Subject: Nucleic acid extraction workstation

Our hospital laboratories still prepare samples for PCR by hand. We need a workstation that extracts nucleic acid from up to 96 samples in one run and then sets up the PCR plates. It should finish within two hours and need nobody after loading. We expect to take 200 a year.

It must accept what we already buy: barcoded 16 x 100 mm tubes, 96-place deep-well plates to ANSI/SLAS 1 and 4 (127.76 x 85.48 mm, wells 9 mm apart), and filter tips in trays of 96. It draws up to 1,000 microlitres per sample, with a fresh tip for each. Lysis and elution wells need separate heat, up to 90 °C. PCR plates stay at 2 to 8 °C. Used tips drop into our closed 45 L clinical bin (270 x 330 mm, 540 high, with an 80 x 120 mm drop port in its lid, 50 and 40 mm off centre), which must stand inside the machine.

The samples may be infectious. Opening the front must cut power to everything that moves. Exhaust air must be filtered before it enters our 100 mm duct. The working space and the waste space must be disinfected between runs without anyone wiping them.

The machine must pass a 900 mm doorway and stand in a bay 1,450 mm wide and 1,900 mm high. Staff load it standing, so the working surface may be no higher than 1,100 mm. Two people must be able to move it for cleaning, and it may weigh 350 kg at most. The supply is 230 V, and it may draw 1,250 W.

We are aiming at a factory cost of 20,000 euros. Our works is a small sheet-metal and machine shop. Special tooling for the whole machine must stay under 15,000 euros, and the fitters should build and test the sub-units on a bench.

# The design

**What 96 samples in two hours asks for**

Each sample needs lysis, washes and elution, which is six wells and five changes of liquid. A deep-well plate has twelve columns of eight, so one plate serves 16 samples and a run needs six plates.

One pipetting trip (tip, sample, plate, chute) takes about 9 s of vertical travel, 4 s of piston travel and 3 s across. I allow 20 s.

| Choice | Rejected | Taken |
|---|---|---|
| Changing liquids | Pipetting off each wash: 5 x 48 double trips x 20 s = 80 min for removal alone | Magnetic beads carried from well to well by rods in throwaway sleeves, all samples at once |
| Pipette channels | One: 96 x 20 s = 32 min. Eight: needs variable spacing, and six more pipettes to pay for | Two, 18 mm apart: 16 min. This matches the tube spacing and every second well |
| Extraction unit | One for 96: a jam at its outer strip puts 126 N m on a guide block good for 122 | Two for 48: 79 N m |
| Arm | Rails front and rear: a second milled beam, lying across the loading opening | Cantilever from one rear beam |
| Long axis drive | Screw of 10 mm lead: 3,600 rpm at 600 mm/s, while a 12 mm screw 1.2 m long whirls near 1,000 | Toothed belt |
| Body | Bench-top: no room for a 540 mm bin below the deck | Hood on a wheeled cabinet |
| Hood | Moulded shell: one mould this size would take the tooling money | Laser-cut, bent sheet on a welded frame |

**Fitting two rows on one deck**

The rear row is two 426 mm modules and the 260 mm foot of the filter box, 1,112 mm in all. The front row holds two temperature units, chute, reagents, tips and the lane plate for six sample racks, 1,065 mm before the scanner and gaps. Both fit the 1,235 mm between the liners, which sets a body 1,300 mm wide. The deck lies at 960 mm, above bin and electrics.

The nozzles travel 1,060 x 420 x 270 mm. Fully down, they seat a tip with 7 mm to spare.

**Rods, sleeves and wells**

Each module has three plates on a tray, which slides out 140 mm for dosing. Above them hang six strips of eight sleeves. The column carrying them steps sideways by 9 mm, five times, so each sleeve visits its six wells.

A 4 x 40 mm magnet sits in a 4.4 mm rod, inside a 5 mm sleeve bore. At the bottom the sleeve stands about 0.5 mm off the well and the magnet 0.8 mm behind the sleeve's tip. The magnet's upper pole is then above the plate's rim, so beads gather at the tip only.

Aluminium bars heat only the lysis and elution columns, on separate 30 W circuits for each plate.

**What each axis must push**

Continuous force is 60 % of 2π x torque x efficiency / lead. Moving masses are estimates.

| Axis | Needs | Has |
|---|---|---|
| X, belt, 1.2 N m, 60 mm a turn | 7.4 kg at 4 m/s² = 30 N | 72 N; about 40 N at full speed |
| Y, belt, 0.5 N m, 40 mm a turn | 2.5 kg at 4 m/s² = 10 N | 45 N |
| Z, lead screw, 0.1 N m, 8 mm lead | about 20 N to seat a tip | 28 N |
| Tray, lead screw, 0.4 N m, 8 mm lead | about 3 N | 104 N |
| Column step, same motor | 8 kg at 1 m/s² = 8 N | 104 N |
| Sleeve lift, ball screw, 1.2 N m, 10 mm lead | 13 N weight and 13 N for mixing at 8 Hz, ±4 mm, plus the inertia of rotor and screw | 407 N |
| Rod lift, ball screw, 0.5 N m, 10 mm lead | 16 N | 170 N |

The sleeves enter the wells at a third of the motor's current, so a jam is limited to about 230 N. On the outer strip that gives 230 x 0.225 = 52 N m of yaw and 230 x 0.12 = 28 N m of pitch. Together they are 0.65 of what the wide size 15 block bears.

The Y arm is a 30 x 80 mm extrusion with 4 mm walls. Two tips seated at the front push it up with 40 N at 500 mm, which bends the arm itself by 40 x 500³ / (3 x 69,000 x 800,000) = 0.03 mm.

Z axes and lifts have brakes that close without power. X and Y have none; rubber pads stop them at the ends.

**Made without moulds**

| Pieces | Material | Process and what it asks |
|---|---|---|
| Frames | S235 tube, 2 mm wall | Sawn, jig-drilled, welded; gantry holes made after welding |
| Panels, doors, module covers | DC01 sheet, mostly 1.2 to 2 mm | Laser-cut and bent; flanges stop short of corners |
| Deck | 6061-T6 plate, 10 mm | Routed, tapped |
| X beam, Y arm | 6063-T6 extrusion | Rail seats milled; filled corners take the end screws |
| Carriage, head, trays, columns, lift plates | 6061-T6 | Milled; head plate and columns have shoulders that align their rails |
| Panes, shroud | Acrylic | Laser-cut; shroud bent hot |
| Sample racks, lane plate, plate locators | Acetal | Milled or routed |
| Port plate; cable collars | Flame-retardant polycarbonate; polyamide | Routed; turned |
| Rods | 303 stem, 304 tube | Turned; cut from capillary; bonded to a bought magnet |
| Circuit boards | FR4 | Etched, reflowed |

Motors, guides, screws, pipettes, Peltier elements, supplies, lamps and castors are bought.

**Keeping infection and light inside**

Air enters round the front door, sweeps the deck and leaves through a HEPA filter. UV lamps disinfect without residue. The module covers shade the deck from the rear tube, so two more lamps hang under the door header. The waste bay has its own lamp, cut by a contact in its door's catch.

The front door's switch drops a relay that cuts the motion supply and all UV lamps in hardware.

**Wiring, building, servicing**

The gantry's looms rise through the deck inside a covered duct; the arm's then follows drag chains to the head. Each pipette's lead rolls in a loop beside its slide. The port plate is polycarbonate, because a steel one round the mains inlet would need an earth lead of its own. Three cables enter each module through a collar in the deck. It is polyamide with rounded rims; an aluminium one would need a bush to spare their sheaths.

The cabinet comes first, with electrics from the back. The hood frame bolts on with four M5 screws and takes the deck. Modules and gantry are built on the bench. The modules go down onto dowels; the gantry is shimmed between the rear posts. Door, fascia, roof and backs close the hood.

**Against the brief**

One change is still open and holds up the release: the model that follows has nothing that stops the fans when the front opens. The run's time and the costs must also be worked out first.

| Target | Verdict |
|---|---|
| 96 samples | Met: six racks of 16, two modules of 48 |
| Two hours, unattended, with PCR set-up | To be tested; dosing the samples takes about 16 min, and moving the eluates to the PCR plates 48 x 20 s = 16 min more. The time for the extraction itself, for the PCR mix, and for filling the deep-well plates unless they come filled, has to be added up before release |
| 1,000 microlitres, fresh tips | Met: a 6 mm piston over 40 mm sweeps 1,131; 288 large tips aboard. Whether the buyer's own tips fit isn't shown: ask whether they are conductive, as the level sensors need, and suit a 5.5 to 6 mm nozzle cone, and whether their trays suit the carriers' 112 x 76 mm windows |
| Tubes and plates | Fit met: 16.5 mm bores; locators 0.4 mm over the plate. Whether the plates' well bottoms suit the heating bars' cups and the sleeves' reach is to be tested |
| Barcodes | To be tested; tubes lie 124 to 239 mm from a scanner that reads at 60 to 300 |
| 90 °C; 2 to 8 °C | To be tested |
| Power cut on opening | Met for every axis; missed for the enclosed exhaust and cooling fans, which run on. Question to the buyer: may they, to keep drawing air in at the open front and to cool the temperature units? If not, a way to cut them has to be worked out: the safety relay's two paths already serve motion and lamps, and the Peltier elements must go off with their fans. How far X and Y coast is to be tested |
| Disinfection | To be tested |
| Filtered air, 100 mm duct | Fit met: the 100 mm bore takes a standard male duct fitting; flow to be tested |
| 45 L bin inside | Met: the bay is about 439 mm wide and 662 deep; under the chute there are 591 mm for the 562 of bin, lid and port neck |
| 900 mm doorway | Met: 776 mm from grip to a castor pedal turned backwards |
| Bay 1,450 x 1,900 | Met: 1,309 x 1,707 mm |
| Surface under 1,100 mm | Met: 960 mm |
| 350 kg, movable by two | Mass met: rated 290 kg, for pieces that add up to an estimated 287; the rating plate takes the weighed mass. Shared evenly, that is about 73 kg a castor; on an uneven floor two opposite castors could carry up to 145 kg each, or 175 at the 350 kg allowed. Castors for 120 kg are too weak for that, so these are steel ones for 200 kg with the same 66 mm wheel; taller ones would raise deck and roof. The castors' load on an uneven floor and the pushing effort are to be tested |
| 230 V, 1,250 W | To be tested: 43.6 A x 24 V = 1,046 W, so the supplies must reach 84 % efficiency |
| Bench-built sub-units | Building met: modules, gantry and electrics. Testing them there isn't provided for yet: modules and gantry need a bench supply and controller in place of the cabinet's |
| 20,000 euros; 15,000 tooling | Not costed; served at 200 a year by sheet panels, two like modules, two channels and no moulds. Bought parts, materials, working hours, extrusion dies and the welding jig have to be priced before release |

Weak spots I accept or still have to close:

- The X rails must be ordered to 0.3 mm on hole position and gauged on arrival. With the beam's 0.2 mm, that uses all 0.5 mm of room round the screws.
- The dowel pairs under the columns and sleeve frames need a trial fit on the first machine.
- The filter is meant to lift off its box and leave by the rear hatch; this needs trying.
- The right cabinet door opens only on the mains guard, so electrical service means rolling the machine out.
- The grip stands 22 mm proud, to leave room for a gloved hand.

design.py (build123d, millimetres) builds the pieces and their assembly, and ends with product, the parts list, where each made piece names the folder of its shop programs. Its other words: bodies: what moves as one, the first standing still; joins: how the copies of a body hold; joints: a tree, each at 0 in the pose drawn; loops: pins that close a linkage; couples: gears, screws, belts and cables; cables: drawn only; order: each copy with the way it comes from, and how far; show: about six seconds of the product at work; yearly: how many are made in a year; spec: the ratings, loads, sizes and flows of such a product; drives: what moves each axis; tools: tool points with their payload; tolerances: datums, sizes and fits that matter, by piece. Part 1 of 6:

FILE: design.py
"""Nucleic acid extraction workstation: cabinet, hood, pipetting gantry and two magnetic-rod modules."""
import math
from collections import defaultdict
from contextlib import contextmanager
from typing import NamedTuple

from build123d import *


# Datums. Housing pieces: floor, middle of the front face. Arm pieces: x from the nozzles. Head pieces: x and y
# from the nozzles. Module pieces: deck, middle of the sleeves. Deck furniture: deck, its own middle.
UP, DOWN, LEFT, RIGHT, FORE, AFT = (0, 0, 1), (0, 0, -1), (-1, 0, 0), (1, 0, 0), (0, -1, 0), (0, 1, 0)
BOTH = (-1, 1)

# ---------------------------------------------------------------- housing
WIDTH, DEPTH, HEIGHT = 1300, 745, 1707
HALF = WIDTH / 2
SKIN, SHEET, GAUGE = 1.2, 1.5, 2  # sheet thicknesses
EDGE_BREAK = 0.3  # radius brushed onto every cut edge of a panel before it is bent and coated
TUBE, DEEP_TUBE, TUBE_WALL = 30, 70, 2  # frame tubes
OUT, BACK, FRONT = HALF - SKIN, DEPTH - SKIN, 22  # faces of the frames
IN, POST_X = OUT - TUBE, OUT - TUBE / 2
FRONT_Y, BACK_Y = FRONT + TUBE / 2, BACK - TUBE / 2
BOTTOM, CABINET_TOP = 85, 875
FRAME_Z = BOTTOM + SKIN
FLOOR_Z, FRAME_MID = FRAME_Z + TUBE, (FRAME_Z + CABINET_TOP) / 2
HEAD_RAIL_Z = CABINET_TOP - DEEP_TUBE
PAD, PAD_T, CASTOR_HOLES, WHEEL_D, TRAIL = (110, 84), 8, (80, 56), 66, 20
CASTORS = [(s * (IN - PAD[0] / 2), y, FRAME_Z) for y in (FRONT + TUBE + PAD[1] / 2, BACK - TUBE - PAD[1] / 2) for s in BOTH]
GAP, DOOR_T, DOOR_X, DOOR_R, OPENING_R = 3, 16, 628, 45, 35
DOOR_BOTTOM, DOOR_TOP, DOOR_PEAK = 117, 819, 866
SPLITS, SLOPE_X = (-243, 192), (-365, -305)
BAND_X = (-400, 600)
PIVOT, HINGE_L, HINGE_Z = 5, 50, (FRAME_MID - 270, FRAME_MID + 270)  # concealed hinges
LEAF = IN - DOOR_X + PIVOT  # from a hinge's axis to the face that it is screwed to
MULLION_X = SPLITS[0] + GAP / 2 + PIVOT - LEAF
PUSH_PADS, PUSH_PAD, PUSH_Z = (-307, 136, 247), (85, 24), 779
CATCHES = (-300, 140, 245)
UPRIGHTS = (MULLION_X - TUBE / 2, SPLITS[1])  # a tube behind each gap between the doors, and a wall behind each tube
GUARD_X, GUARD_Y, GUARD_Z = (SPLITS[1] + SHEET, OUT - 4), (FRONT + TUBE, FRONT + TUBE + 22), (FLOOR_Z + SHEET, CABINET_TOP - TUBE - 3)  # closes the mains bay
GROMMET, GROMMET_D = (575, 683), 20
SILL_Z, HOOD_Z, DECK_T = 880, 881, 10
DECK_Z = SILL_Z + DEEP_TUBE + DECK_T
HOOD_BOLTS = [(s * POST_X, y) for s in BOTH for y in (90, 640)]
BEARERS = (-355, 250)  # the left one passes between the temperature units' air openings
EAVES, STEP_Y, BROW_R, TRIM = 1655, 605, 60, 16
EAVES_Y = (FRONT, BACK - SKIN)  # short of the bend in the back
EAVES_MID = sum(EAVES_Y) / 2
TRIM_X, LINER_X = OUT - TRIM, IN - SKIN
LID_Z, FASCIA_Z, ROOF_Y = (882, 1444), 1447, 150
SEAM_H, LID_RAIL = 16, (15, 25)  # flanges under the roof's seam, and the tube across the front door
LID_AXIS = (PIVOT, LID_Z[1] - PIVOT)
HEADER_Z, HEADER_D = LID_AXIS[1] + LEAF, 20
LID_HINGES = (-450, 0, 450)
WINDOW_X, WINDOW_Z, PANE_T, PANE_LAP = 566, (1002, 1391), 4, 12
GRIP_X, GRIP_Z, GRIP_SLANT = (-447, 621), (899, 929), 54
FINGER_ROOM, GRIP_LIP = (19, 20), 3  # behind the grip's lip, wide and deep, for a gloved hand
GRIP_T, GRIP_WEB = FINGER_ROOM[0] + GRIP_LIP, GRIP_Z[0] + FINGER_ROOM[1]
STRIPE_X, STRIPE_Z = 567, (1478, 1489)
SIDE_WINDOWS = {1: ((124, 469), (1041, 1540)), -1: ((70, 421), (1245, 1540))}
SURROUND = ((114, 627), (1030, 1554))
SWITCH, SWITCH_D, INLET_CUT, DATA_CUT = (228, 968), 22, (27.5, 31), (28.5, 22)
PORTS, INLET_Y, DATA_Y, PORT_Z, SOCKET_T = ((507, 635), (944, 997)), 540, 602, 973, 2.5
LINER_WAYS, LINER_WAY_TOP = ((SWITCH[0] - 22, SWITCH[0] + 22), (PORTS[0][0] + 8, PORTS[0][1] - 8)), 997  # room for the terminals of switch and sockets
BUSHES = {s: [(75, 1020), (75, 1160), (300, 1590), (560, 1060), (560, 1590), (370, z)] for s, z in ((-1, 1190), (1, 992))}
STRUT_FOOT, STRUT_HEAD, STRUT_EYE, STRUT_STROKE = (33, 990), (15, 1322), 16, 150  # gas springs
STRUT_BOSS_D, STRUT_THREAD, STRUT_WASHER = 10, 9.5, (5.1, 10, 1)
WELD_ERROR = 1.5  # by which the gantry's holes may lie off their place on the posts
STRUT_LENGTH = math.dist(STRUT_FOOT, STRUT_HEAD)
PARTITION_Y, PARTITION_TOP, SHIELD_Y, SHIELD_TOP = 505, 1328, 566, 1376
LAMP_X, LAMP_L, LAMP_Y, LAMP_Z = -603, 1149, 544, 1342  # T5 tube, G5 caps
LAMP_LEAD, DECK_LAMPS, DECK_LAMP_L, LIGHTS_Z = (590, LAMP_Y), (-225, 225), 330, 1600
RACE_X, RACE_Y, RACE_TOP = 589, (196, 700), 1010  # cable duct on the deck, along the right wall
RACE_MID, RACE_LEADS, SCANNER_LEAD_Z = 603.5, {"rear": 552, "front": 590, "x motor": 655, "arm": 680}, 988
CABLE_WAYS = (LINER_WAYS[0], (520, 690))  # through the deck, inside the duct
HATCH, BAY_FAN_AT = ((340, 576), (1099, 1250)), (-450, 740)
BUSH_D, DIVIDER_LEAD, SILL_LEAD, PLENUM_LEAD = 16, (600, 760), (555, SILL_Z + DEEP_TUBE / 2), (90, 20)
PARTITION_X = LINER_X - 3

# ---------------------------------------------------------------- labware (ANSI/SLAS 1 and 4)
PLATE_L, PLATE_W, PLATE_H, PITCH = 127.76, 85.48, 44, 9
SKIRT, WELL_FLOOR, TIP_CONE, TIP_CONE_L = 4, 1, (5.5, 6), 8
COLUMNS, ROWS = [(k - 5.5) * PITCH for k in range(12)], [(k - 3.5) * PITCH for k in range(8)]
WELLS = [(x, y) for x in COLUMNS for y in ROWS]


# ---------------------------------------------------------------- bought guides and motors
class Guide(NamedTuple):
    rail_w: float
    rail_h: float
    pitch: float
    grip: float
    block_l: float
    block_w: float
    height: float
    along: float
    across: float
    screw: float = 3
    rows: tuple = (0,)


class Motor(NamedTuple):
    side: float
    holes: float
    screw: float
    pilot: float


class Stud(NamedTuple):
    d: float
    length: float
    neck: float
    relief: float
    chamfer: float


MGN15, MGN12, MGN9 = Guide(15, 10, 40, 5.5, 58.8, 32, 16, 25, 25), Guide(12, 8, 25, 3.5, 45.4, 27, 13, 20, 20), Guide(9, 6.5, 20, 3, 28.9, 20, 10, 10, 15)
MGW15 = Guide(42, 9.5, 40, 5, 73.8, 60, 16, 35, 45, 4, (-11.5, 11.5))  # the long block: 122 N m static in pitch and in yaw
NEMA23, NEMA17, NEMA14 = Motor(57, 47.14, 4, 38.1), Motor(42, 31, 3, 22), Motor(35, 26, 3, 22)
PILOT_PLAY, BEARING_FIT, DOWEL_HOLES, BALL_NUT_D = 0.1, 0.02, (5.98, 6.03), 24
JOURNAL_PLAY, FLAT, SEAT_STOCK, SENSOR_EYE = 0.02, 0.5, 1, 12
RAIL_SHOULDER, BLOCK_SHOULDER = 1.5, (6, 2)  # height beside a rail; width and height beside a block
CLINCH_HOLES, RIVET_HOLE = {3: 4.2, 4: 5.4}, 6.1
SPACER_H, BOARD_T = 6, 1.6
AXIS_BOARD, MAIN_BOARD, BOARD_EDGE, PLUG_H = (56, 92), (150, 120), 4, 7
AXIS_PLUGS = {"bus in": (-9.5, -39), "bus out": (9.5, -39), "motor 1": (-12, 14), "motor 2": (12, 14), "home 1": (-23.5, -29), "home 2": (23.5, -29),
              "brakes": (23.5, -17), "pipettes": (-23.5, -15)}
MAIN_PLUGS = {"logic": (-59, 52), "motion": (-41, 52), "module 1": (-16, 52), "module 2": (6, 52), "arm": (28, 52), "x motor": (50, 52), "interlock": (60, -8), "lanes": (52, 21),
              "computer": (-60, -53), "door": (-48, -53), "heater 1": (-27, -53), "heater 2": (3, -53), "lights": (25, -53), "blower": (38, -53), "UV": (51, -53), "deck UV": (61, -53)}

NOZZLE_X, HEAD_Y, X_REACH, Y_REACH, Z_STROKE, PISTON_STROKE = 495, 195, (-510, 550), (77, 497), 270, 40
GANTRY_Z, BEAM_Y, BEAM_H, BEAM_WALL = 1460, (610, 650), 140, 4
END_T, END_LIP, SHOULDER_W, ARM_SEAT = 10, 2, 4, 1.5
BEAM_X = LINER_X - SKIN - END_T  # leaves room for a shim at each end
X_RAIL_L, X_RAILS_Z, X_BLOCKS = 1208, (GANTRY_Z - 60, GANTRY_Z + 60), (-56, 12)
BEAM_HOLE_ZONE = 0.2  # true position of the beam's rail holes; the rails are ordered to 0.3, and each screw has 0.5 of room
STOP_GAP, X_PAD, X_DOG, Y_PAD, Y_STOP = 1, (15, 12, 40), (16, 14, 40), (10, 10, 20), (12, 14, 20)  # rubber pads in line with the travel, and what strikes them
X_DOGS = [s * (BEAM_X - X_PAD[0] - STOP_GAP - X_DOG[0] / 2) - end for s, end in zip(BOTH, X_REACH)]
X_SENSOR_Z, X_SENSOR_LEAD, X_SENSOR_HOLE = GANTRY_Z - 28, -535, 9
CARRIAGE_T, CARRIAGE_X, CARRIAGE_Z = 12, (-92, 47), (1380, 1550)
CARRIAGE_Y = (BEAM_Y[0] - MGN15.height - CARRIAGE_T, BEAM_Y[0] - MGN15.height)
BELT_SQUEEZE = 0.15  # of a belt's back, in its clamp
X_GROOVES, Y_GROOVES = (3, 1.8, 1.3), (2, 1.2, 0.8)  # pitch, width and depth in the jaws, for the teeth of HTD 3M and GT2 belts
X_PULLEY_D, X_BELT_W, X_BELT_T, X_BELT_Y, X_PULLEYS = 19.1, 15, 1.2, 633, 578  # HTD 3M, 20 teeth, pitch circle; the belt's back
CLAMP_T, JAW_T, X_CLAMP_X, DRIVE_PLATE_T = 10, 4, -35, 8
JAW_TEETH, BELT_PLAY = 10, 0.4
X_BELT_Z = CARRIAGE_Z[1] + CLAMP_T + X_PULLEY_D / 2
ARM_X, ARM_Y, ARM_H = (-92, -62), (46, CARRIAGE_Y[0] + ARM_SEAT), 80
ARM_TOP = GANTRY_Z + ARM_H / 2
Y_RAIL_L, Y_RAIL_Y, Y_STOP_Z, Y_DOG_Y = 480, sum(Y_REACH) / 2, GANTRY_Z + 25, 2
Y_STOPS = [end + Y_DOG_Y + s * (Y_STOP[1] + STOP_GAP + Y_PAD[1]) for s, end in zip(BOTH, Y_REACH)]
Y_PULLEY_D, Y_BELT_W, Y_BELT_T, Y_BELT_X, Y_BELT_Z, Y_PULLEYS = 12.7, 9, 0.63, -75, 1525, (64, 559)  # GT2, 20 teeth, pitch circle; the belt's back
Y_PLATE_T, Y_CLAMP_Y = 6, 18
Y_CLAMP_Z = Y_BELT_Z + Y_PULLEY_D / 2
HEAD_T, HEAD_W, HEAD_Z, HEAD_TOP, FOOT_T, CROWN_T, CROWN_W = 8, 58, (1346, 1651), 1681, 8, 6, 72
HEAD_X = (ARM_X[1] + MGN12.height, ARM_X[1] + MGN12.height + HEAD_T)
CHANNEL, Z_RAIL_Y, Z_RAIL_L, Z_RAIL_Z, Z_BLOCKS = 9, 12, 334, 1513.5, (1633, 1663)
SLIDE_T, SLIDE_RIB, SLIDE_LIP, SLIDE_Z, SLIDE_TOP, NUT_ARM_T = 7, 15, 1.5, (1395, 1641), 1673, 6
SLIDE_X = (HEAD_X[1] + MGN9.height, HEAD_X[1] + MGN9.height + SLIDE_T)
Z_SCREW, Z_MOTOR_L, Z_SENSOR_Y, BRAKE_D, BRAKE_H = (24, 18), 28, 25.5, 26, 14
NOZZLE_Z, NOZZLE_L, PIPETTE_H, PIPETTE_T = 1332, 45, 125, 17
FLAG_Y, PIPETTE_LEAD_D, LOOP_R, CLIP, CLIP_T = Z_SENSOR_Y + 3, 1.5, 12, 8, 0.6  # a pipette's twin lead rolls in a loop beside its slide
PLATE_CLIP = (sum(HEAD_X) / 2, HEAD_W / 2, SLIDE_Z[1] - CLIP / 2 - Z_STROKE / 2)  # on the head plate's edge, at mid stroke
SLIDE_CLIP = (PLATE_CLIP[0] + 2 * LOOP_R, FLAG_Y, SLIDE_Z[1] - CLIP / 2)
SHROUD_T, SHROUD_Y, SHROUD_Z, SHROUD_BROW = 3, 38, (1338, 1480), 1398
TROUGH_X, TROUGH_Z, CHAIN_Y, CHAIN_Z = (-90, 490), 1500, 680, 1612
CHAIN_X, X_CHAIN_D, Y_CHAIN_D, LINK_WALL, LINK_L, LINK_TAIL, TOW_Z = -82, 18, 12, 2, 12, 11, 1658
HEAD_BOARD_Z = 1594

# ---------------------------------------------------------------- extraction modules
MODULES, MODULE_Y, MODULE_W = (-314, 114), 518, 426
COVER_Y, COVER_H, MOUTH_W, MOUTH_H = (-98, -11), 302, 406, 200
BASE_Y, BASE_T = (-196, 215), 10
NESTS, TRAY_STROKE, INDEX_STROKE = (-134, 0, 134), 140, 5 * PITCH
STRIPS = [x + s * 3 * PITCH for x in NESTS for s in BOTH]
HEATED = [COLUMNS[k] for k in (0, 5, 6, 11)]  # lysis and elution wells
TRAY_L, TRAY_W, TRAY_Z, TRAY_T, INSULATOR_T, FOIL_T, BAR_H, CUP_D = 402, 108, 42, 6, 5, 0.5, 8, 7
NEST_Z = TRAY_Z + TRAY_T + INSULATOR_T
PLATE_Z = NEST_Z + FOIL_T + BAR_H - SKIRT  # the plates stand on their heating bars
TRAY_RAIL_X, TRAY_RAIL_L, TRAY_NUT_Y, NUT_DROP, NUT_BLOCK_T = 150, 195, 30, 9, 12
BLOCK_Z = BASE_T + MGN12.height
BAFFLE_Y, BAFFLE_H = 60, 210
INDEX_RAILS, INDEX_RAIL_L, INDEX_T, INDEX_NUT, INDEX_MOTOR_X = (125, 195), 95, 10, (-50, 172), -105
COLUMN_W, COLUMN_Y, COLUMN_Z, CAP_T = 90, (140, 155), (BLOCK_Z + INDEX_T, 330), 10
LIFT_RAIL_L, LIFT_RAIL_Z, BALL_SCREW, SLEEVE_MOTOR_L, ROD_MOTOR_L = 292, 181, (64, 120), 84, 78
LIFT_T, BRACKET_W, BRACKET_T, BRACKET_Z, BRACKET_LIP, BLOCK_PLAY = 10, 80, 20, (-24, 29), 5, 0.3
LIFT_Y = COLUMN_Y[0] - MGW15.height
SLEEVE_Z, SLEEVE_RANGE, SLEEVE_L, SLEEVE_BORE, SLEEVE_TIP, LIP_T = 164, (-59, 13), 45.5, 5, 0.5, 2
ROD_Z, ROD_STROKE, ROD_D, ROD_L, ROD_STUD = 251, 132, 4.4, 56.7, Stud(3, 7, 2.3, 1.1, 0.4)
MAGNET_D, MAGNET_L, MAGNET_NOSE, ROD_WALL, PLUNGER_Y = 4, 40, 0.5, 0.15, -39
STEM_L, STEM_PILOT = ROD_L - MAGNET_L, (4.05, 8)
MODULE_CABLES, BAFFLE_LEADS, HEATER_LEAD, SENSOR_LEAD = (170, 105), (90, 32), (30, 26), 28
COLLAR_D, COLLAR_WALL, COLLAR_H = 25, 2.5, 20  # keeps spills out of a module's cable hole

# ---------------------------------------------------------------- deck furniture
COOLERS, COOLER_Y, COOLER = (-456, -254), 170, (200, 260, 121)
COOLER_LID, COOLER_MOUTH, BEZEL, BEZEL_Z, LCD, KEY_X = (176, 188), (166, 180), (138, 50), 91, (57, 33), 54
SINK_L, SINK_BASE, SINK_POST_H, PELTIER, PCR_BLOCK, PCR_Y = 170, 10, 85, (50, 4), (120, 76, 13), 44
PCR_WELL = (5.5, 2.4, 10.5)  # mouth, floor and depth: the 17 degree cone of a 0.2 mL PCR tube
FINS, FIN_T, FIN_PITCH, FIN_H = 41, 0.8, 3.2, 48
SINK_W, SINK_TOP = (FINS - 1) * FIN_PITCH + FIN_T, SHEET + SINK_POST_H
AIR_BOX, AIR_WAY, BOX_LEADS, FAN = (168, (-102, 122)), (128, (-98, 112)), [(-25, 20), (25, 20)], (120, 25, 105)
CARRIERS, CARRIER_Y, CARRIER, TIP_TRAYS, TIP_TRAY_H = (149, 299), 188, (148, 266, 100), (-84, 2, 88), 13
RACK_AT, RACK, RACK_POST_H, VIAL_PITCH = (7, 165), (130, 230, 20), 91, 15
POST_D, POST_STUD, POST_THREAD = 10, Stud(4, 8, 3, 1.5, 0.5), 12
VIALS = [((i - 3.5) * VIAL_PITCH, -90 + j * VIAL_PITCH) for i in range(8) for j in range(4)]
TROUGH, TROUGH_Y = (108, 112), 35
LANES, LANE_Y, LANE_T, TONGUE = [426 + 23 * k for k in range(6)], 213, 8, (12, 4)
SAMPLE_RACK, SAMPLES, SAMPLE_D, SAMPLE_L, SAMPLE_DEPTH = (22, (-178, 150), 81), [(k - 7.5) * 2 * CHANNEL for k in range(16)], 16, 100, 56
HOOK_T, HOOK_GAP, HOOK_Z, BARCODE_SLOT = 6, 22, 34, (8, 32)  # a rack's handle, and its slots' width and foot
RACK_MAGNET, LATCH_Z, LANE_STOP, LANE_SENSOR, SENSOR_PITCH, SENSOR_SET = (10, 4.5), 15, (12, 22), (5, 27), 0.5, 0.3
LANE_X, LANE_END, LANE_LEAD = (LANES[0] - 24, LANES[-1] + 24), LANE_Y + SAMPLE_RACK[1][1] + RACK_MAGNET[1], (425, 984)
SCANNER_AT, SCANNER, SCANNER_Y, SCANNER_Z, MIRROR = (588, 70), (40, 28, 40), 113, 62, (30, 3, (34, 110))  # the beam turns at the datum
CHUTE_AT, CHUTE, CHUTE_Z = (-106, 200), (60, 100), (-250, 35)
BIN, BIN_SHIFT, BIN_WALL, PORT_MARGIN, PORT_NECK = (270, 330, 540), (50, 40), 2, 10, 20  # the bin comes out past the open door's light stop
PAN_AT, PAN_PLAY, PAN_H, PAN_LIP = (CHUTE_AT[0] + BIN_SHIFT[0], CHUTE_AT[1] + BIN_SHIFT[1], FLOOR_Z + SHEET), 2, 40, 10
BIN_Z, CUFF_H, CUFF_T, CUFF_GRIP = PAN_AT[2] + SKIN, 18, 1.5, 0.2
FILTER_AT, PLENUM, HEPA, SPIGOT_D, BLOWER = (458, 620), (220, 170, 140), (176, 150, 70), 110, (120, 38, 105)
DUCT_D, GASKET_T, GASKET_GAP = 100, 3, 2  # the gasket free and squeezed
GUARD_SLOT, GUARD_WEB, GUARD_ROWS = 4, 2, 16  # over the blower: ISO 13857 asks 2 behind a slot of 4, and the blades lie 8 behind
ELECTRICS_AT, ELECTRICS = (410, 400), (360, 600, 25)
MAIN_BOARD_AT = (90, -22)


class Unit(NamedTuple):
    what: str
    grams: float
    size: tuple
    feet: tuple
    terminals: int
    places: list


UNITS = {"Motion supply": Unit("power supply 100-240 V to 24 V 320 W", 900, (115, 215, 30), (50, 150), 9, [(120, 170)]),
         "Heat supply": Unit("power supply 100-240 V to 24 V 750 W", 1400, (100, 237, 41), (50, 150), 9, [(-120, 170)]),
         "Logic supply": Unit("power supply 100-240 V to 24 V 200 W", 720, (115, 215, 30), (50, 150), 9, [(0, 170)]),
         "Box PC": Unit("fanless box computer 24 V 40 W with CAN port", 1500, (150, 190, 50), (100, 100), 4, [(-95, -170)]),
         "Safety relay": Unit("safety relay 24 V, two channels in, two enabling paths 16 A, each of two force-guided contacts in series", 420, (67.5, 100, 90), (0, 80), 6, [(40, -210)]),
         "Heater relay": Unit("dual solid-state relay 24 V, two channels 10 A", 110, (45, 58, 28), (0, 47.6), 4, [(-135, -10), (-60, -10)]),
         "Fuse block": Unit("blade fuse block 32 V with 60 A feed and return bars, four ways, 10 A each", 90, (80, 40, 30), (60, 20), 6, [(80, -115)]),
         "Mains filter": Unit("mains filter 250 V 16 A with terminals", 220, (50, 85, 35), (0, 60), 3, [(130, -210)])}

# ================================================================ features
CUT = Mode.SUBTRACT
LEAD_IN = 0.3
PITCHES = {2.5: 0.45, 3: 0.5, 4: 0.7, 5: 0.8, 8: 1.25}
CLEARANCE = {2.5: 2.9, 3: 3.4, 4: 4.5, 5: 5.5, 8: 9}
COUNTERBORE = {2.5: 5.2, 3: 6.5, 4: 7.8, 5: 9.5}
AXES = {"x": (Plane.YZ, RIGHT), "y": (Plane.XZ, AFT), "z": (Plane.XY, UP)}


def span(size, middle=0):
    return middle - size / 2, middle + size / 2


def grown(limits, by):
    return limits[0] - by, limits[1] + by


def rect(u, v, r=0):
    return [(u[0], v[0], r), (u[1], v[0], r), (u[1], v[1], r), (u[0], v[1], r)]


def square(size, middle=(0, 0), other=None):
    return [(u, v) for u in span(size, middle[0]) for v in span(other or size, middle[1])]


def outline(corners):
    """A face through corners (u, v) or (u, v, radius)."""
    points, arcs = [Vector(c[0], c[1]) for c in corners], []
    for k, (p, corner) in enumerate(zip(points, corners)):
        r = corner[2] if len(corner) > 2 else 0
        a, b = (points[k - 1] - p).normalized(), (points[(k + 1) % len(points)] - p).normalized()
        half = math.radians(a.get_angle(b)) / 2
        arcs.append((p + a * (r / math.tan(half)), p + (a + b).normalized() * (r / math.sin(half) - r), p + b * (r / math.tan(half))))
    edges = []
    for (start, middle, end), following in zip(arcs, arcs[1:] + arcs[:1]):
        if (end - start).length > 1e-6:
            edges.append(Edge.make_three_point_arc(start, middle, end))
        if (following[0] - end).length > 1e-6:
            edges.append(Edge.make_line(end, following[0]))
    return Face(Wire(edges))


def prism(axis, limits, *outlines, mode=Mode.ADD):
    """Extrudes outlines along an axis; they lie in (y, z), (x, z) or (x, y)."""
    plane, way = AXES[axis]
    faces = [Pos(Vector(way) * min(limits)) * (plane * outline(corners)) for corners in outlines]
    extrude(faces, abs(limits[1] - limits[0]), dir=way, mode=mode)


def block(x, y, z, r=0, mode=Mode.ADD):
    prism("z", z, rect(x, y, r), mode=mode)


def rounds(d, points, way, length, mode=Mode.ADD):
    extrude([Plane(p, z_dir=way) * Face(Wire.make_circle(d / 2)) for p in points], length, dir=way, mode=mode)


def holes(d, points, way, depth):
    rounds(d, points, way, depth, CUT)


def seats(d, points, way, depth):
    """Bores that locate something, each with a lead-in."""
    holes(d, points, way, depth)
    add([Solid.make_cone(d / 2 + LEAD_IN, d / 2, LEAD_IN, Plane(p, z_dir=way)) for p in points], mode=CUT)


def turned(profile, points=((0, 0, 0),), mode=Mode.ADD):
    """Revolves a profile of (diameter, z) about upright axes through points."""
    solid = Solid.revolve(Plane.XZ * outline([(c[0] / 2, *c[1:]) for c in profile]), 360, Axis.Z)
    add([Pos(p) * solid for p in points], mode=mode)


def stud_profile(stud, way):
    """A turned stud from its shoulder at z = 0 to its tip."""
    return [(d, way * z) for d, z in ((stud.neck, 0), (stud.neck, stud.relief), (stud.d, stud.relief), (stud.d, stud.length - stud.chamfer), (stud.d - 2 * stud.chamfer, stud.length), (0, stud.length))]


def fold(axis, limits, path, t, r=None, outside=0):
    """Bent sheet of thickness t, inside radius r. The path runs on the outside of its first bend, or of the one named."""
    points, r = [Vector(*p) for p in path], r or t
    ways = [(b - a).normalized() for a, b in zip(points, points[1:])]
    turns = [math.copysign(1, a.cross(b).Z) for a, b in zip(ways, ways[1:])]
    normals = [Vector(-w.Y, w.X) * turns[outside] for w in ways]
    mitres = [normals[0], *((a + b) / (1 + a.dot(b)) for a, b in zip(normals, normals[1:])), normals[-1]]
    radii = [(0, 0), *((r + t, r) if turn == turns[outside] else (r, r + t) for turn in turns), (0, 0)]
    near = [(p.X, p.Y, radius[0]) for p, radius in zip(points, radii)]
    far = [(p.X + m.X * t, p.Y + m.Y * t, radius[1]) for p, m, radius in zip(points, mitres, radii)]
    prism(axis, limits, near + far[::-1])


def tube(axis, limits, u, v):
    prism(axis, limits, rect(u, v, 2 * TUBE_WALL))
    prism(axis, limits, rect(grown(u, -TUBE_WALL), grown(v, -TUBE_WALL), TUBE_WALL), mode=CUT)


class Screws(NamedTuple):
    """Like screws. The points lie where their thread enters; grip is what they clamp, sunk the depth of their counterbore."""
    d: float
    length: float
    grip: float
    way: tuple
    points: list
    head: str = "Cap"
    sunk: float = 0

    def along(self, distance):
        return [Vector(p) + Vector(self.way) * distance for p in self.points]


def clear(*patterns):
    for s in patterns:
        holes(CLEARANCE[s.d], s.along(-s.grip), s.way, s.grip)
        if s.sunk:
            holes(COUNTERBORE[s.d], s.along(-s.grip - s.sunk), s.way, s.sunk)


def slotted(s, axis, play):
    """Clearance slots for screws along x or y, drawn out along the other of the two."""
    k, r = "xy".index(axis), CLEARANCE[s.d] / 2
    prism(axis, (s.points[0][k], s.points[0][k] - s.way[k] * s.grip), *(rect(span(2 * r + play, p[1 - k]), span(2 * r, p[2]), r) for p in s.points), mode=CUT)


def tap(*patterns, through=0):
    """Threads through a wall, or blind: two pitches past the screw, drilled three pitches further."""
    for s in patterns:
        depth = through or math.ceil(s.length - s.grip + 2 * PITCHES[s.d])
        holes(s.d, s.points, s.way, depth)
        if not through:
            holes(s.d - PITCHES[s.d], s.points, s.way, depth + 3 * PITCHES[s.d])


def rivet_holes(*patterns):
    """For rivet nuts in the wall of a tube."""
    for s in patterns:
        seats(RIVET_HOLE, s.points, s.way, TUBE / 2)


def clinch_holes(t, *patterns):
    """For self-clinching nuts behind a sheet."""
    for s in patterns:
        holes(CLINCH_HOLES[s.d], s.points, s.way, t)


def threads(d, points, way, depth, male=False, pitch=None):
    return [{"male": male, "d": d, "pitch": pitch or PITCHES[d], "from": list(Vector(p)), "to": list(Vector(p) + Vector(way) * depth)} for p in points]


def level(points, z):
    return [(x, y, z) for x, y in points]


def upright(points, y):
    return [(x, y, z) for x, z in points]


def sideways(points, x):
    return [(x, y, z) for y, z in points]


def grille(middle=(0, 0)):
    """Slots over a fan's wheel, too narrow for a finger."""
    rows = [(k - 5.5) * 9 for k in range(12)]
    return [rect(span(2 * round(math.sqrt((FAN[0] / 2 - 2) ** 2 - v ** 2)), middle[0]), span(7, middle[1] + v), 3.5) for v in rows]


def rail_holes(guide, length, used=None):
    count = int((length - 10) // guide.pitch) + 1
    return [(k - (count - 1) / 2) * guide.pitch for k in used or range(count)]


def unit_feet(unit, middle=(0, 0), z=0):
    return level(sorted(set(square(unit.feet[0], middle, unit.feet[1]))), z)


def board_holes(size, middle=(0, 0)):
    return square(size[0] - 2 * BOARD_EDGE, middle, size[1] - 2 * BOARD_EDGE)


# ================================================================ screws, each pattern in the datum of its pieces
RAIL_XS = (-400, 0, 400)
CASTOR_SCREWS = Screws(8, 12, 3, UP, level(square(CASTOR_HOLES[0], other=CASTOR_HOLES[1]), 0), "Button")
FACE_LOW = Screws(4, 10, SKIN, UP, [(x, FRONT_Y, FRAME_Z) for x in RAIL_XS], "Button")
FACE_HIGH = Screws(4, 10, SKIN, DOWN, [(x, FRONT_Y, CABINET_TOP) for x in RAIL_XS], "Button")
CATCH_SCREWS = Screws(4, 12, 3 + SKIN, UP, [(x + s * 20, FRONT_Y, HEAD_RAIL_Z) for x in CATCHES for s in BOTH], "Button")
HINGE_SCREWS = Screws(4, 12, 3, RIGHT, [(LEAF, FRONT + HEADER_D / 2 - PIVOT, s * 15) for s in BOTH], "Button")
CABINET_BACK = Screws(4, 10, SKIN, FORE, upright([(s * POST_X, z) for s in BOTH for z in (160, 480, 800)] + [(x, z) for z in (FRAME_Z + TUBE / 2, CABINET_TOP - TUBE / 2) for x in RAIL_XS], BACK), "Button")
HOOD_BACK = Screws(4, 10, SKIN, FORE, upright([(s * POST_X, z) for s in BOTH for z in (1000, 1300, 1600)] + [(x, SILL_Z + DEEP_TUBE / 2) for x in RAIL_XS], BACK), "Button")
HOOD_TOP = Screws(4, 10, SKIN, DOWN, [(s * POST_X, 630, EAVES) for s in BOTH], "Button")
WASTE_LAMP = Screws(3, 6, 2, RIGHT, sideways([(y, 760) for y in (200, 520)], SPLITS[1]), "Button")
HOOD_SCREWS = Screws(5, 10, TUBE_WALL, DOWN, level(HOOD_BOLTS, SILL_Z), sunk=DEEP_TUBE - TUBE_WALL)
GUARD_SIDE = Screws(4, 6, SKIN, LEFT, sideways([(GUARD_Y[1] - 8, FRAME_MID + z) for z in (-300, 0, 300)], GUARD_X[0]), "Button")
GUARD_FOOT = Screws(4, 6, SKIN, DOWN, [(x, GUARD_Y[1] - 8, GUARD_Z[0]) for x in (300, 560)], "Button")
GUARD_EDGE = Screws(4, 10, SKIN, FORE, upright([(POST_X, FRAME_MID + z) for z in (-315, -105, 105, 315)], GUARD_Y[0]), "Button")
GUARD_HEAD = GUARD_EDGE._replace(points=upright([(x, HEAD_RAIL_Z + 15) for x in (300, 420, 540)], GUARD_Y[0]))
EARTH_TABS = {"Cabinet side": ((OUT, 400, 330), LEFT), "Bay guard": ((540, GUARD_Y[0] + SKIN, 330), AFT), "Cabinet back": ((560, BACK, 330), FORE),
              "Rear sill": ((580, BACK - TUBE, SILL_Z + 20), FORE), "Right hood side": ((OUT, 490, 1000), LEFT), "Hood back": ((600, BACK, 1040), FORE),
              "Right liner": ((LINER_X, 637, 981), LEFT), "Cable duct": ((RACE_X + SHEET, 572, 981), RIGHT)}
DECK_SCREWS = Screws(4, 14, 5.5, DOWN, level([(x, y) for y in (FRONT_Y, BACK_Y) for x in (-560, 0, 560)] + [(x, y) for x in BEARERS for y in (280, 460, 640)], DECK_Z - DECK_T), sunk=4.5)
EDGE_SCREWS = {s: Screws(4, 12, TUBE_WALL, FORE, upright([(s * (OUT - TRIM / 2), z) for z in (1040, 1260, 1560)], FRONT), sunk=TUBE - TUBE_WALL) for s in BOTH}
BAND_SCREWS = {s: Screws(4, 12, TUBE_WALL, UP, [(s * (OUT - TRIM / 2), y, EAVES) for y in span(400, EAVES_MID)], sunk=TUBE - TUBE_WALL) for s in BOTH}
FASCIA_SCREWS = {s: Screws(4, 8, SKIN, (s, 0, 0), sideways([(12, 1520), (12, 1610), (110, 1690)], s * TRIM_X), "Button") for s in BOTH}
ROOF_SCREWS = {s: FASCIA_SCREWS[s]._replace(points=sideways([(220, 1690), (560, 1690)], s * TRIM_X)) for s in BOTH}
LINER_SCREWS = {s: Screws(4, 10, SKIN, (s, 0, 0), sideways([(FRONT_Y, 1370), (FRONT_Y, 1590)], s * IN), "Button") for s in BOTH}
BUSH_SCREWS = {s: Screws(4, 8, SKIN, (s, 0, 0), sideways(BUSHES[s], s * IN), "Button") for s in BOTH}
GRIP_SCREWS = Screws(3, 6, SKIN, FORE, upright([(x, (GRIP_WEB + GRIP_Z[1]) / 2) for x in (-370, -50, 270, 590)], 0), "Button")
PORT_SCREWS = Screws(3, 8, SOCKET_T + GAUGE, LEFT, sideways([(y + s * 20, PORT_Z) for y in (INLET_Y, DATA_Y) for s in BOTH], HALF), "Button")
RACE_SCREWS = Screws(4, 8, SHEET, RIGHT, sideways([(y, RACE_TOP + 11) for y in (260, 450, 625)], LINER_X), "Button")
SEAM_SCREWS = Screws(3, 6, SKIN, FORE, upright([(x, HEIGHT - 9) for x in (-390, -130, 130, 390)], ROOF_Y), "Button")
HATCH_SCREWS = Screws(4, 8, SKIN, FORE, upright([(x, z) for x in grown(HATCH[0], 10) for z in grown(HATCH[1], -20)], DEPTH), "Button")
BAY_FAN_SCREWS = Screws(4, 8, SKIN, FORE, upright(square(FAN[2], BAY_FAN_AT), BACK), "Button")
DECK_LAMP_SCREWS = Screws(4, 10, 2, UP, [(end, FRONT + HEADER_D / 2, HEADER_Z) for x in DECK_LAMPS for end in span(DECK_LAMP_L, x)], "Button")
PARTITION_TIES = {s: Screws(4, 8, SHEET, (s, 0, 0), sideways([(PARTITION_Y + 24, z) for z in (1275, 1305)], s * LINER_X), "Button") for s in BOTH}
INTERLOCK_SCREWS = Screws(4, 25, 14, AFT, upright([(x, SILL_Z + DEEP_TUBE / 2) for x in (480, 520)], FRONT))
STOP_STUDS = Screws(4, 8, 0, AFT, upright([(x, SILL_Z + DEEP_TUBE / 2) for x in RAIL_XS[::2]], FRONT))
PARTITION_SCREWS = Screws(4, 8, SHEET, DOWN, [(x, PARTITION_Y + 13, DECK_Z) for x in (-595, -550, 360, 570)], "Button")
LAMP_SCREWS = Screws(3, 8, 2 + SKIN, DOWN, [(x, LAMP_Y + s * 14, PARTITION_TOP) for x in (LAMP_X - 5, LAMP_X + LAMP_L + 5) for s in BOTH], "Button")
SHIELD_SCREWS = Screws(3, 6, SKIN, DOWN, [(x, SHIELD_Y - 9, PARTITION_TOP) for x in (-220, 220)], "Button")

BEAM_ENDS = {s: Screws(5, 16, 4.5, (-s, 0, 0), sideways(square(24, (sum(BEAM_Y) / 2, GANTRY_Z), BEAM_H - 16), s * BEAM_X), sunk=5.5) for s in BOTH}
END_SCREWS = {s: Screws(4, 20, END_T + 2 * SKIN, (s, 0, 0), sideways([(y, GANTRY_Z + z) for y in span(44, BACK - DEEP_TUBE / 2) for z in (-50, 0, 50)], s * IN)) for s in BOTH}
END_DOWELS = {s: sideways([(BACK - DEEP_TUBE / 2, z) for z in span(BEAM_H - 24, GANTRY_Z)], s * IN) for s in BOTH}
X_RAIL_SCREWS = Screws(3, 12, MGN15.grip, AFT, upright([(x, z) for x in rail_holes(MGN15, X_RAIL_L) for z in X_RAILS_Z], BEAM_Y[0]))
X_PLATE_SCREWS = {s: Screws(5, 16, DRIVE_PLATE_T, FORE, upright([(s * (X_PULLEYS + dx), z) for dx in (-18, 2) for z in X_RAILS_Z], BEAM_Y[1])) for s in BOTH}
X_MOTOR_SCREWS = Screws(4, 12, 5, FORE, upright(square(NEMA23.holes, (-X_PULLEYS, X_BELT_Z)), BEAM_Y[1] + DRIVE_PLATE_T))
X_SENSOR = Screws(2.5, 12, 7, AFT, [(X_REACH[0] + X_DOGS[0] - SENSOR_EYE, BEAM_Y[0], X_SENSOR_Z)])
TROUGH_SCREWS = Screws(4, 8, SHEET, FORE, upright([(x, TROUGH_Z - 14) for x in span(520, sum(TROUGH_X) / 2) + (sum(TROUGH_X) / 2,)], BEAM_Y[1]), "Button")
X_BLOCK_SCREWS = Screws(3, 12, 8.5, AFT, upright([p for x in X_BLOCKS for z in X_RAILS_Z for p in square(MGN15.along, (x, z))], CARRIAGE_Y[1]), sunk=3.5)
ARM_SCREWS = Screws(5, 16, 6.5 - ARM_SEAT, FORE, upright(square(18, (sum(ARM_X) / 2, GANTRY_Z), ARM_H - 12), ARM_Y[1]), sunk=5.5)
X_DOG_SCREWS = Screws(4, 16, X_DOG[1] - 4.5, FORE, upright([(0, z) for z in span(20, GANTRY_Z)], CARRIAGE_Y[1]), sunk=4.5)
X_CLAMP_SCREWS = Screws(4, 16, CLAMP_T, DOWN, [(X_CLAMP_X + s * 8, sum(CARRIAGE_Y) / 2, CARRIAGE_Z[1]) for s in BOTH])
X_JAW_SCREWS = Screws(3, 10, JAW_T, DOWN, [(X_CLAMP_X, X_BELT_Y + s * 12, CARRIAGE_Z[1] + CLAMP_T) for s in BOTH])
CARRIER_SCREWS = Screws(3, 8, GAUGE, DOWN, [(x, CARRIAGE_Y[0] + 6, CARRIAGE_Z[1]) for x in (-87, -76)])
Y_RAIL_SCREWS = Screws(3, 10, MGN12.grip, LEFT, [(ARM_X[1], Y_RAIL_Y + y, GANTRY_Z) for y in rail_holes(MGN12, Y_RAIL_L)])
Y_PLATE_SCREWS = Screws(4, 10, Y_PLATE_T, LEFT, sideways(square(18, (Y_PULLEYS[1] - 4, GANTRY_Z), 30), ARM_X[1]))
Y_MOTOR_SCREWS = Screws(3, 10, Y_PLATE_T, RIGHT, sideways(square(NEMA17.holes, (Y_PULLEYS[1], Y_BELT_Z)), ARM_X[1] + Y_PLATE_T))
Y_IDLER_SCREWS = Screws(4, 40, 34, DOWN, [(ARM_X[0] + 5.5, Y_PULLEYS[0] + s * 8, ARM_TOP) for s in BOTH])
Y_STOP_SCREWS = Screws(3, 12, Y_STOP[0] - 3.5, DOWN, [(s * 5, 0, 0) for s in BOTH], sunk=3.5)
Y_STOP_PLANES = [Plane((ARM_X[1], y, Y_STOP_Z), UP, RIGHT) for y in Y_STOPS]
Y_DOG_PLANE = Plane((HEAD_X[0], Y_DOG_Y, Y_STOP_Z), UP, LEFT)
X_LINKS = {"trough": Plane((-62, CHAIN_Y, TROUGH_Z)), "carrier": Plane((CHAIN_X, CHAIN_Y, CHAIN_Z + GAUGE))}  # each fixed end lies at the middle of the travel
Y_LINKS = {"carrier": Plane((CHAIN_X, Y_RAIL_Y, CARRIAGE_Z[1] + GAUGE), AFT, UP), "head": Plane((CHAIN_X, 0, TOW_Z + GAUGE), AFT, UP)}
X_LINK_SCREWS, Y_LINK_SCREWS = (Screws(3, 6, LINK_WALL, DOWN, [(-6, s * (d / 2 - 1.5), 0) for s in BOTH], "Button") for d in (X_CHAIN_D, Y_CHAIN_D))
TOW_SCREWS = Screws(3, 8, GAUGE, RIGHT, sideways([(s * 5, TOW_Z + 14) for s in BOTH], HEAD_X[0]), "Button")
Y_SENSOR = Screws(2.5, 12, 7, LEFT, [(ARM_X[1], 83, GANTRY_Z - 20)])
SHROUD_LEFT = Screws(4, 8, SHROUD_T, RIGHT, sideways([(y, GANTRY_Z - 15) for y in (90, 280, 470)], ARM_X[0]), "Button")
SHROUD_RIGHT = Screws(4, 8, SHROUD_T, LEFT, sideways([(sum(CARRIAGE_Y) / 2, z) for z in (1400, 1422)], CARRIAGE_X[1]), "Button")
Y_BLOCK_SCREWS = Screws(3, 8, 4.7, LEFT, sideways(square(MGN12.along, (0, GANTRY_Z)), HEAD_X[0]), sunk=3.3)
Y_CLAMP_SCREWS = Screws(3, 10, 4.7, LEFT, sideways([(Y_CLAMP_Y + s * 5, Y_CLAMP_Z + CLAMP_T / 2) for s in BOTH], HEAD_X[0]), sunk=3.3)
Y_JAW_SCREWS = Screws(3, 14, CLAMP_T, DOWN, [(Y_BELT_X + s * 9, Y_CLAMP_Y, Y_CLAMP_Z) for s in BOTH])
Z_RAIL_SCREWS = Screws(3, 8, MGN9.grip, LEFT, [(HEAD_X[1], s * Z_RAIL_Y, Z_RAIL_Z + z) for s in BOTH for z in rail_holes(MGN9, Z_RAIL_L, (0, 2, 4, 7, 10, 12, 14, 16))])
Z_SENSORS = Screws(2.5, 12, 7, LEFT, [(HEAD_X[1], s * Z_SENSOR_Y, Z_BLOCKS[0] - SENSOR_EYE) for s in BOTH])
HEAD_BOARD = sideways(board_holes(AXIS_BOARD, (0, HEAD_BOARD_Z)), HEAD_X[0])
FOOT_SCREWS = Screws(4, 10, 3.5, UP, [(sum(HEAD_X) / 2, s * 22, HEAD_Z[0]) for s in BOTH], sunk=4.5)
CROWN_SCREWS = Screws(4, 12, CROWN_T, DOWN, [(sum(HEAD_X) / 2, s * 24.5, HEAD_Z[1]) for s in BOTH])
Z_MOTOR_SCREWS = Screws(3, 10, CROWN_T, UP, level([p for s in BOTH for p in square(NEMA14.holes, (Z_SCREW[0], s * Z_SCREW[1]))], HEAD_Z[1] + CROWN_T), "Button")
BRAKE_SCREWS = Screws(2.5, 20, BRAKE_H, DOWN, [(Z_SCREW[0], s * Z_SCREW[1] + dy, HEAD_Z[0]) for s in BOTH for dy in span(21)])
Z_BLOCK_SCREWS = {s: [Screws(3, grip + 3, grip, LEFT, sideways(square(MGN9.across, (s * Z_RAIL_Y, z), MGN9.along), SLIDE_X[0]), head)
                      for z, grip, head in zip(Z_BLOCKS, (SLIDE_T + SLIDE_RIB, SLIDE_T), ("Cap", "Button"))] for s in BOTH}
PIPETTE_SCREWS = {s: Screws(3, 12, SLIDE_T, RIGHT, [(SLIDE_X[1], s * CHANNEL, NOZZLE_Z + z) for z in (70, 160)], "Button") for s in BOTH}
NUT_ARM_SCREWS = {s: Screws(2.5, 12, NUT_ARM_T, DOWN, [(x, s * Z_RAIL_Y, SLIDE_Z[1]) for x in span(7, SLIDE_X[1] + SLIDE_RIB / 2)]) for s in BOTH}
Z_NUT_SCREWS = {s: Screws(2.5, 8, 3, UP, [(Z_SCREW[0] + dx, s * Z_SCREW[1], SLIDE_Z[1]) for dx in (-8, 8)]) for s in BOTH}

BASE_SCREWS = Screws(5, 12, 4.5, DOWN, [(s * 185, y, 0) for s in BOTH for y in (-62, 190)], sunk=5.5)
DOWELS = [(s * 185, 150, 0) for s in BOTH]
COVER_SCREWS = Screws(3, 6, SHEET, DOWN, [(s * (MODULE_W / 2 - 9.5), y, BASE_T) for s in BOTH for y in (0, 22)], "Button")
TRAY_RAIL_SCREWS = Screws(3, 10, MGN12.grip, DOWN, [(s * TRAY_RAIL_X, y - TRAY_STROKE / 2, BASE_T) for s in BOTH for y in rail_holes(MGN12, TRAY_RAIL_L, (0, 2, 5, 7))])
INDEX_RAIL_SCREWS = Screws(3, 10, MGN12.grip, DOWN, [(x, y, BASE_T) for y in INDEX_RAILS for x in rail_holes(MGN12, INDEX_RAIL_L, (0, 3))])
TRAY_BUFFERS = [(TRAY_RAIL_X, y, BASE_T) for y in span(TRAY_RAIL_L + 11, -TRAY_STROKE / 2)]
INDEX_BUFFERS = [(x, INDEX_RAILS[1], BASE_T) for x in span(INDEX_RAIL_L + 11)]

TRAY_SENSOR = Screws(2.5, 12, 7, DOWN, [(TRAY_RAIL_X - 20, -150, BASE_T)])
INDEX_SENSOR = Screws(2.5, 12, 7, DOWN, [(80, sum(INDEX_RAILS) / 2, BASE_T)])
BAFFLE_SCREWS = Screws(4, 8, GAUGE, DOWN, [(x, BAFFLE_Y - 11, BASE_T) for x in (-180, -40, 40, 180)], "Button")
TRAY_MOTOR_SCREWS = Screws(3, 6, GAUGE, AFT, upright(square(NEMA17.holes, (0, TRAY_Z - NUT_DROP)), BAFFLE_Y + GAUGE), "Button")
MODULE_BOARDS = [(s * 140, 130) for s in BOTH]
INDEX_FOOT_SCREWS = Screws(4, 8, GAUGE, DOWN, [(INDEX_MOTOR_X + 13, INDEX_NUT[1] + s * 14, BASE_T) for s in BOTH], "Button")
INDEX_MOTOR_SCREWS = Screws(3, 6, GAUGE, LEFT, sideways(square(NEMA17.holes, (INDEX_NUT[1], COLUMN_Z[0] + NUT_DROP)), INDEX_MOTOR_X), "Button")
RISER_SCREWS = Screws(3, 25, 22, DOWN, level([p for s in BOTH for p in square(MGN12.along, (s * TRAY_RAIL_X, 0))], BLOCK_Z), sunk=TRAY_Z + TRAY_T - BLOCK_Z - 22)
BAR_SCREWS = Screws(3, 12, INSULATOR_T + FOIL_T, UP, [(x + dx, s * 38, NEST_Z + FOIL_T) for x in NESTS for dx in HEATED for s in BOTH], "Button")
LOCATOR_SCREWS = Screws(3, 16, 11, DOWN, [(x + dx, s * 48.5, NEST_Z - INSULATOR_T) for x in NESTS for dx in (-40, 40) for s in BOTH], sunk=7)
NUT_BLOCK_SCREWS = Screws(3, 6, 0, DOWN, [(s * 14, NUT_BLOCK_T / 2, NUT_DROP) for s in BOTH])
LEAD_NUT_SCREWS = Screws(3, 10, 3.5, AFT, [(s * 8.5, 0, 0) for s in BOTH])
TRAY_NUT_BLOCK = NUT_BLOCK_SCREWS._replace(length=8, grip=TRAY_T - 3.3, sunk=3.3, points=[(p[0], TRAY_NUT_Y + p[1], TRAY_Z) for p in NUT_BLOCK_SCREWS.points])
INDEX_NUT_BLOCK = NUT_BLOCK_SCREWS._replace(length=12, grip=INDEX_T - 3.3, sunk=3.3, way=UP, points=[(INDEX_NUT[0] - p[1], INDEX_NUT[1] + p[0], COLUMN_Z[0]) for p in NUT_BLOCK_SCREWS.points])
INDEX_BLOCK_SCREWS = Screws(3, 10, 6.7, DOWN, level([p for y in INDEX_RAILS for p in square(MGN12.along, (0, y))], BLOCK_Z), sunk=3.3)
COLUMN_SCREWS = Screws(5, 16, 4.5, UP, [(x, sum(COLUMN_Y) / 2, COLUMN_Z[0]) for x in (-23, 0, 23)], sunk=5.5)
COLUMN_DOWELS = [(x, sum(COLUMN_Y) / 2, COLUMN_Z[0]) for x in span(COLUMN_W - 16)]
CAP_SCREWS = Screws(5, 20, CAP_T, DOWN, [(x, sum(COLUMN_Y) / 2, COLUMN_Z[1]) for x in (-24, 16)])
LIFT_RAIL_SCREWS = Screws(MGW15.screw, 12, MGW15.grip, AFT, [(x, COLUMN_Y[0], LIFT_RAIL_Z + z) for x in MGW15.rows for z in rail_holes(MGW15, LIFT_RAIL_L, (0, 1, 2, 4, 6))])
LIFT_SENSORS = Screws(2.5, 12, 7, AFT, upright([(s * (MGW15.block_w / 2 + 7), z) for s, z in zip(BOTH, (SLEEVE_Z - 20, ROD_Z + 40))], COLUMN_Y[0]))
BRACKET_SCREWS = Screws(MGW15.screw, 16, 12, AFT, upright(square(MGW15.across, other=MGW15.along), 0), sunk=BRACKET_T - 12)
LIFT_SCREWS = Screws(4, 14, 5.5, DOWN, level(square(24, (0, -11), 10), BRACKET_Z[1]), sunk=4.5)
LIFT_DOWELS = [(x, -BRACKET_T / 2) for x in span(BRACKET_W - 16)]
SLEEVE_SCREWS = LIFT_SCREWS._replace(points=[(p[0], LIFT_Y + p[1], SLEEVE_Z) for p in LIFT_SCREWS.points])
ROD_SCREWS = LIFT_SCREWS._replace(way=UP, points=[(p[0], LIFT_Y + p[1], ROD_Z + LIFT_T) for p in LIFT_SCREWS.points])
BALL_NUT_HOLES = square(27.7, other=16)  # SFU1210 flange, PCD 32
BALL_NUT_SCREWS = {s: Screws(4, 16, 8, DOWN, [(s * BALL_SCREW[0] + x, BALL_SCREW[1] + y, z + LIFT_T) for x, y in BALL_NUT_HOLES]) for s, z in ((1, SLEEVE_Z), (-1, ROD_Z))}
SLEEVE_MOTOR_SCREWS = Screws(4, 12, 5, DOWN, level(square(NEMA23.holes, BALL_SCREW), COLUMN_Z[1] + CAP_T))
ROD_MOTOR_SCREWS = Screws(3, 14, CAP_T, UP, level(square(NEMA17.holes, (-BALL_SCREW[0], BALL_SCREW[1])), COLUMN_Z[1] + CAP_T))
RODS = [(x, y) for x in STRIPS for y in ROWS]

CASE_SCREWS = {s: Screws(3, 6, SKIN, (0, -s, 0), upright([(x, z) for x in (-70, 70)], s * (COOLER[1] / 2 - SKIN)), "Button") for s, z in ((-1, 13), (1, COOLER[2] - 13))}
SINK_POSTS = square(AIR_BOX[0] - 22, other=SINK_L - 20)
SINK_STUDS = Screws(4, 8, SHEET, DOWN, level(SINK_POSTS, 0))
BOX_SCREWS = Screws(4, 10, GAUGE, DOWN, level(SINK_POSTS, SINK_TOP), "Button")
SINK_SCREWS = Screws(3, 8, GAUGE, DOWN, level(square(90, other=SINK_L - 20), SINK_TOP), "Button")
PCR_SCREWS = Screws(3, 16, 10, DOWN, level(square(PCR_BLOCK[0] - 9, other=2 * PCR_Y), SINK_TOP), sunk=PCR_BLOCK[2] + PELTIER[1] - 10)
FAN_SCREWS = Screws(4, 8, SHEET, UP, level(square(FAN[2]), SHEET), "Button")
CARRIER_FEET = Screws(4, 8, SHEET, DOWN, level(square(80, other=CARRIER[1] - 32), 0), "Button")
RACK_SCREWS = Screws(4, 25, 15.5, DOWN, level(square(RACK[0] - 14, other=RACK[1] - 14), RACK_POST_H), sunk=4.5)
LANE_SCREWS = Screws(4, 10, 3.5, DOWN, [(x, LANE_Y + y, 0) for x in (LANES[0] - 18, LANES[-1] + 18) for y in (-60, 130)], sunk=4.5)
LANE_STOP_SCREWS = Screws(4, 30, LANE_STOP[1], DOWN, [(x, LANE_END + LANE_STOP[0] / 2, 0) for x in grown(LANE_X, -7)])
MAGNET_STUD = Screws(3, 7, 0, FORE, [(0, SAMPLE_RACK[1][1], LATCH_Z - LANE_T)])
SCANNER_FOOT = Screws(4, 8, GAUGE, DOWN, [(9, y, 0) for y in (40, 70)], "Button")
SCANNER_SCREWS = Screws(3, 6, GAUGE, FORE, [(s * 12, SCANNER_Y, SCANNER_Z) for s in BOTH], "Button")
CHUTE_SCREWS = Screws(4, 8, GAUGE, DOWN, [(0, s * (CHUTE[1] / 2 + 12), 0) for s in BOTH], "Button")
PLENUM_SCREWS = Screws(4, 8, GAUGE, DOWN, level(square(PLENUM[0] + 20, (0, 30), 80), 0), "Button")
BLOWER_SCREWS = Screws(4, 10, GAUGE, FORE, upright(square(BLOWER[2], (0, PLENUM[2] / 2)), PLENUM[1] / 2), "Button")
HEPA_SCREWS = Screws(4, 10, 4, DOWN, level(square(HEPA[0] + 20, other=120), PLENUM[2] + TUBE))
ELECTRICS_FEET = Screws(4, 8, GAUGE, DOWN, level(square(ELECTRICS[0] + 20, other=500), 0), "Button")
EARTH_SCREWS = Screws(4, 8, 1.5, DOWN, level([(160, -140), (160, -110)], ELECTRICS[2]), "Button")  # the incoming earth has one to itself
UNIT_SCREWS = Screws(4, 6, GAUGE, UP, [foot for unit in UNITS.values() for place in unit.places for foot in unit_feet(unit, place, ELECTRICS[2])], "Button")


def moved(s, *shifts):
    """A pattern seen from another datum, once for each shift."""
    return s._replace(points=[tuple(Vector(p) + Vector(shift)) for shift in shifts for p in s.points])


def laid(s, *planes):
    """A pattern that is screwed down into each of some like planes."""
    return s._replace(way=tuple(-planes[0].z_dir), points=[tuple(plane.from_local_coords(p)) for plane in planes for p in s.points])


def on_deck(*points):
    return [(x, y, DECK_Z) for x, y in points]


MODULE_DATUMS = on_deck(*((x, MODULE_Y) for x in MODULES))
COOLER_DATUMS = on_deck(*((x, COOLER_Y) for x in COOLERS))
CARRIER_DATUMS = on_deck(*((x, CARRIER_Y) for x in CARRIERS))
ELECTRICS_DATUM = (*ELECTRICS_AT, FLOOR_Z + SHEET)
DOOR_HINGES = {"left door": [Plane((-DOOR_X + PIVOT, PIVOT, z), LEFT, DOWN) for z in HINGE_Z],
               "middle door": [Plane((MULLION_X + LEAF, PIVOT, z), LEFT, DOWN) for z in HINGE_Z],
               "right door": [Plane((DOOR_X - PIVOT, PIVOT, z), RIGHT, UP) for z in HINGE_Z],
               "front door": [Plane((x, *LID_AXIS), UP, LEFT) for x in LID_HINGES]}


def hinge_screws(door):
    planes = DOOR_HINGES[door]
    return HINGE_SCREWS._replace(way=tuple(planes[0].x_dir), points=[tuple(plane.from_local_coords(p)) for plane in planes for p in HINGE_SCREWS.points])


# ================================================================ pieces
pieces = {}
STEEL, TUBING, ALLOY, PROFILE, STAINLESS = "steel DC01", "mild steel S235", "aluminium 6061-T6", "aluminium 6063-T6", "stainless steel 304"
WHITE, BLACK, TEAL, GREY, PALE, DARK, SILVER = "#f6f6f4 paint", "#1c1c1c paint", "#08cfae paint", "#9a9a9a paint", "#cfcfcf paint", "#48484a paint", "aluminium"


def made(name, material, finish, **more):
    pieces[name] = {"folder": name.lower().replace(" ", "_"), "material": material, "finish": finish, **more}
    return lambda make: make


def bought(name, what, material, finish, **more):
    pieces[name] = {"bought": what, "material": material, "finish": finish, **more}
    return lambda make: make


# ---------------------------------------------------------------- cabinet
@made("Cabinet front post", TUBING, WHITE)
def make_cabinet_front_post():
    with BuildPart() as post:
        tube("z", (FRAME_Z, CABINET_TOP), (IN, OUT), span(TUBE, FRONT_Y))
        rivet_holes(hinge_screws("right door"), GUARD_EDGE)  # one post serves either side
    return post.part


@made("Cabinet rear post", TUBING, WHITE)
def make_cabinet_rear_post():
    with BuildPart() as post:
        tube("z", (FRAME_Z, CABINET_TOP), (IN, OUT), span(TUBE, BACK_Y))
        rivet_holes(CABINET_BACK)
    return post.part


@made("Cabinet rail", TUBING, WHITE)
def make_cabinet_rail():
    with BuildPart() as rail:
        tube("x", (-IN, IN), span(TUBE), span(TUBE))
        rivet_holes(FACE_LOW._replace(points=[(x, 0, -TUBE / 2) for x in RAIL_XS]))
    return rail.part


@made("Cabinet side rail", TUBING, WHITE)
def make_cabinet_side_rail():
    with BuildPart() as rail:
        tube("y", (FRONT + TUBE, BACK - TUBE), span(TUBE), span(TUBE))
        holes(6.5, [(0, y, TUBE / 2) for x, y in HOOD_BOLTS[:2]], DOWN, TUBE / 2)  # room for the hood screws' tips; vents in the lower rails
    return rail.part


@made("Cabinet head rail", TUBING, WHITE)
def make_cabinet_head_rail():
    with BuildPart() as rail:
        tube("x", (-IN, IN), span(TUBE, FRONT_Y), (HEAD_RAIL_Z, CABINET_TOP))
        rivet_holes(FACE_HIGH, CATCH_SCREWS, GUARD_HEAD)
    return rail.part


@made("Mullion", TUBING, WHITE)
def make_mullion():
    with BuildPart() as post:
        tube("z", (FLOOR_Z, HEAD_RAIL_Z), (MULLION_X - TUBE, MULLION_X), span(TUBE, FRONT_Y))
        rivet_holes(hinge_screws("middle door"))
    return post.part
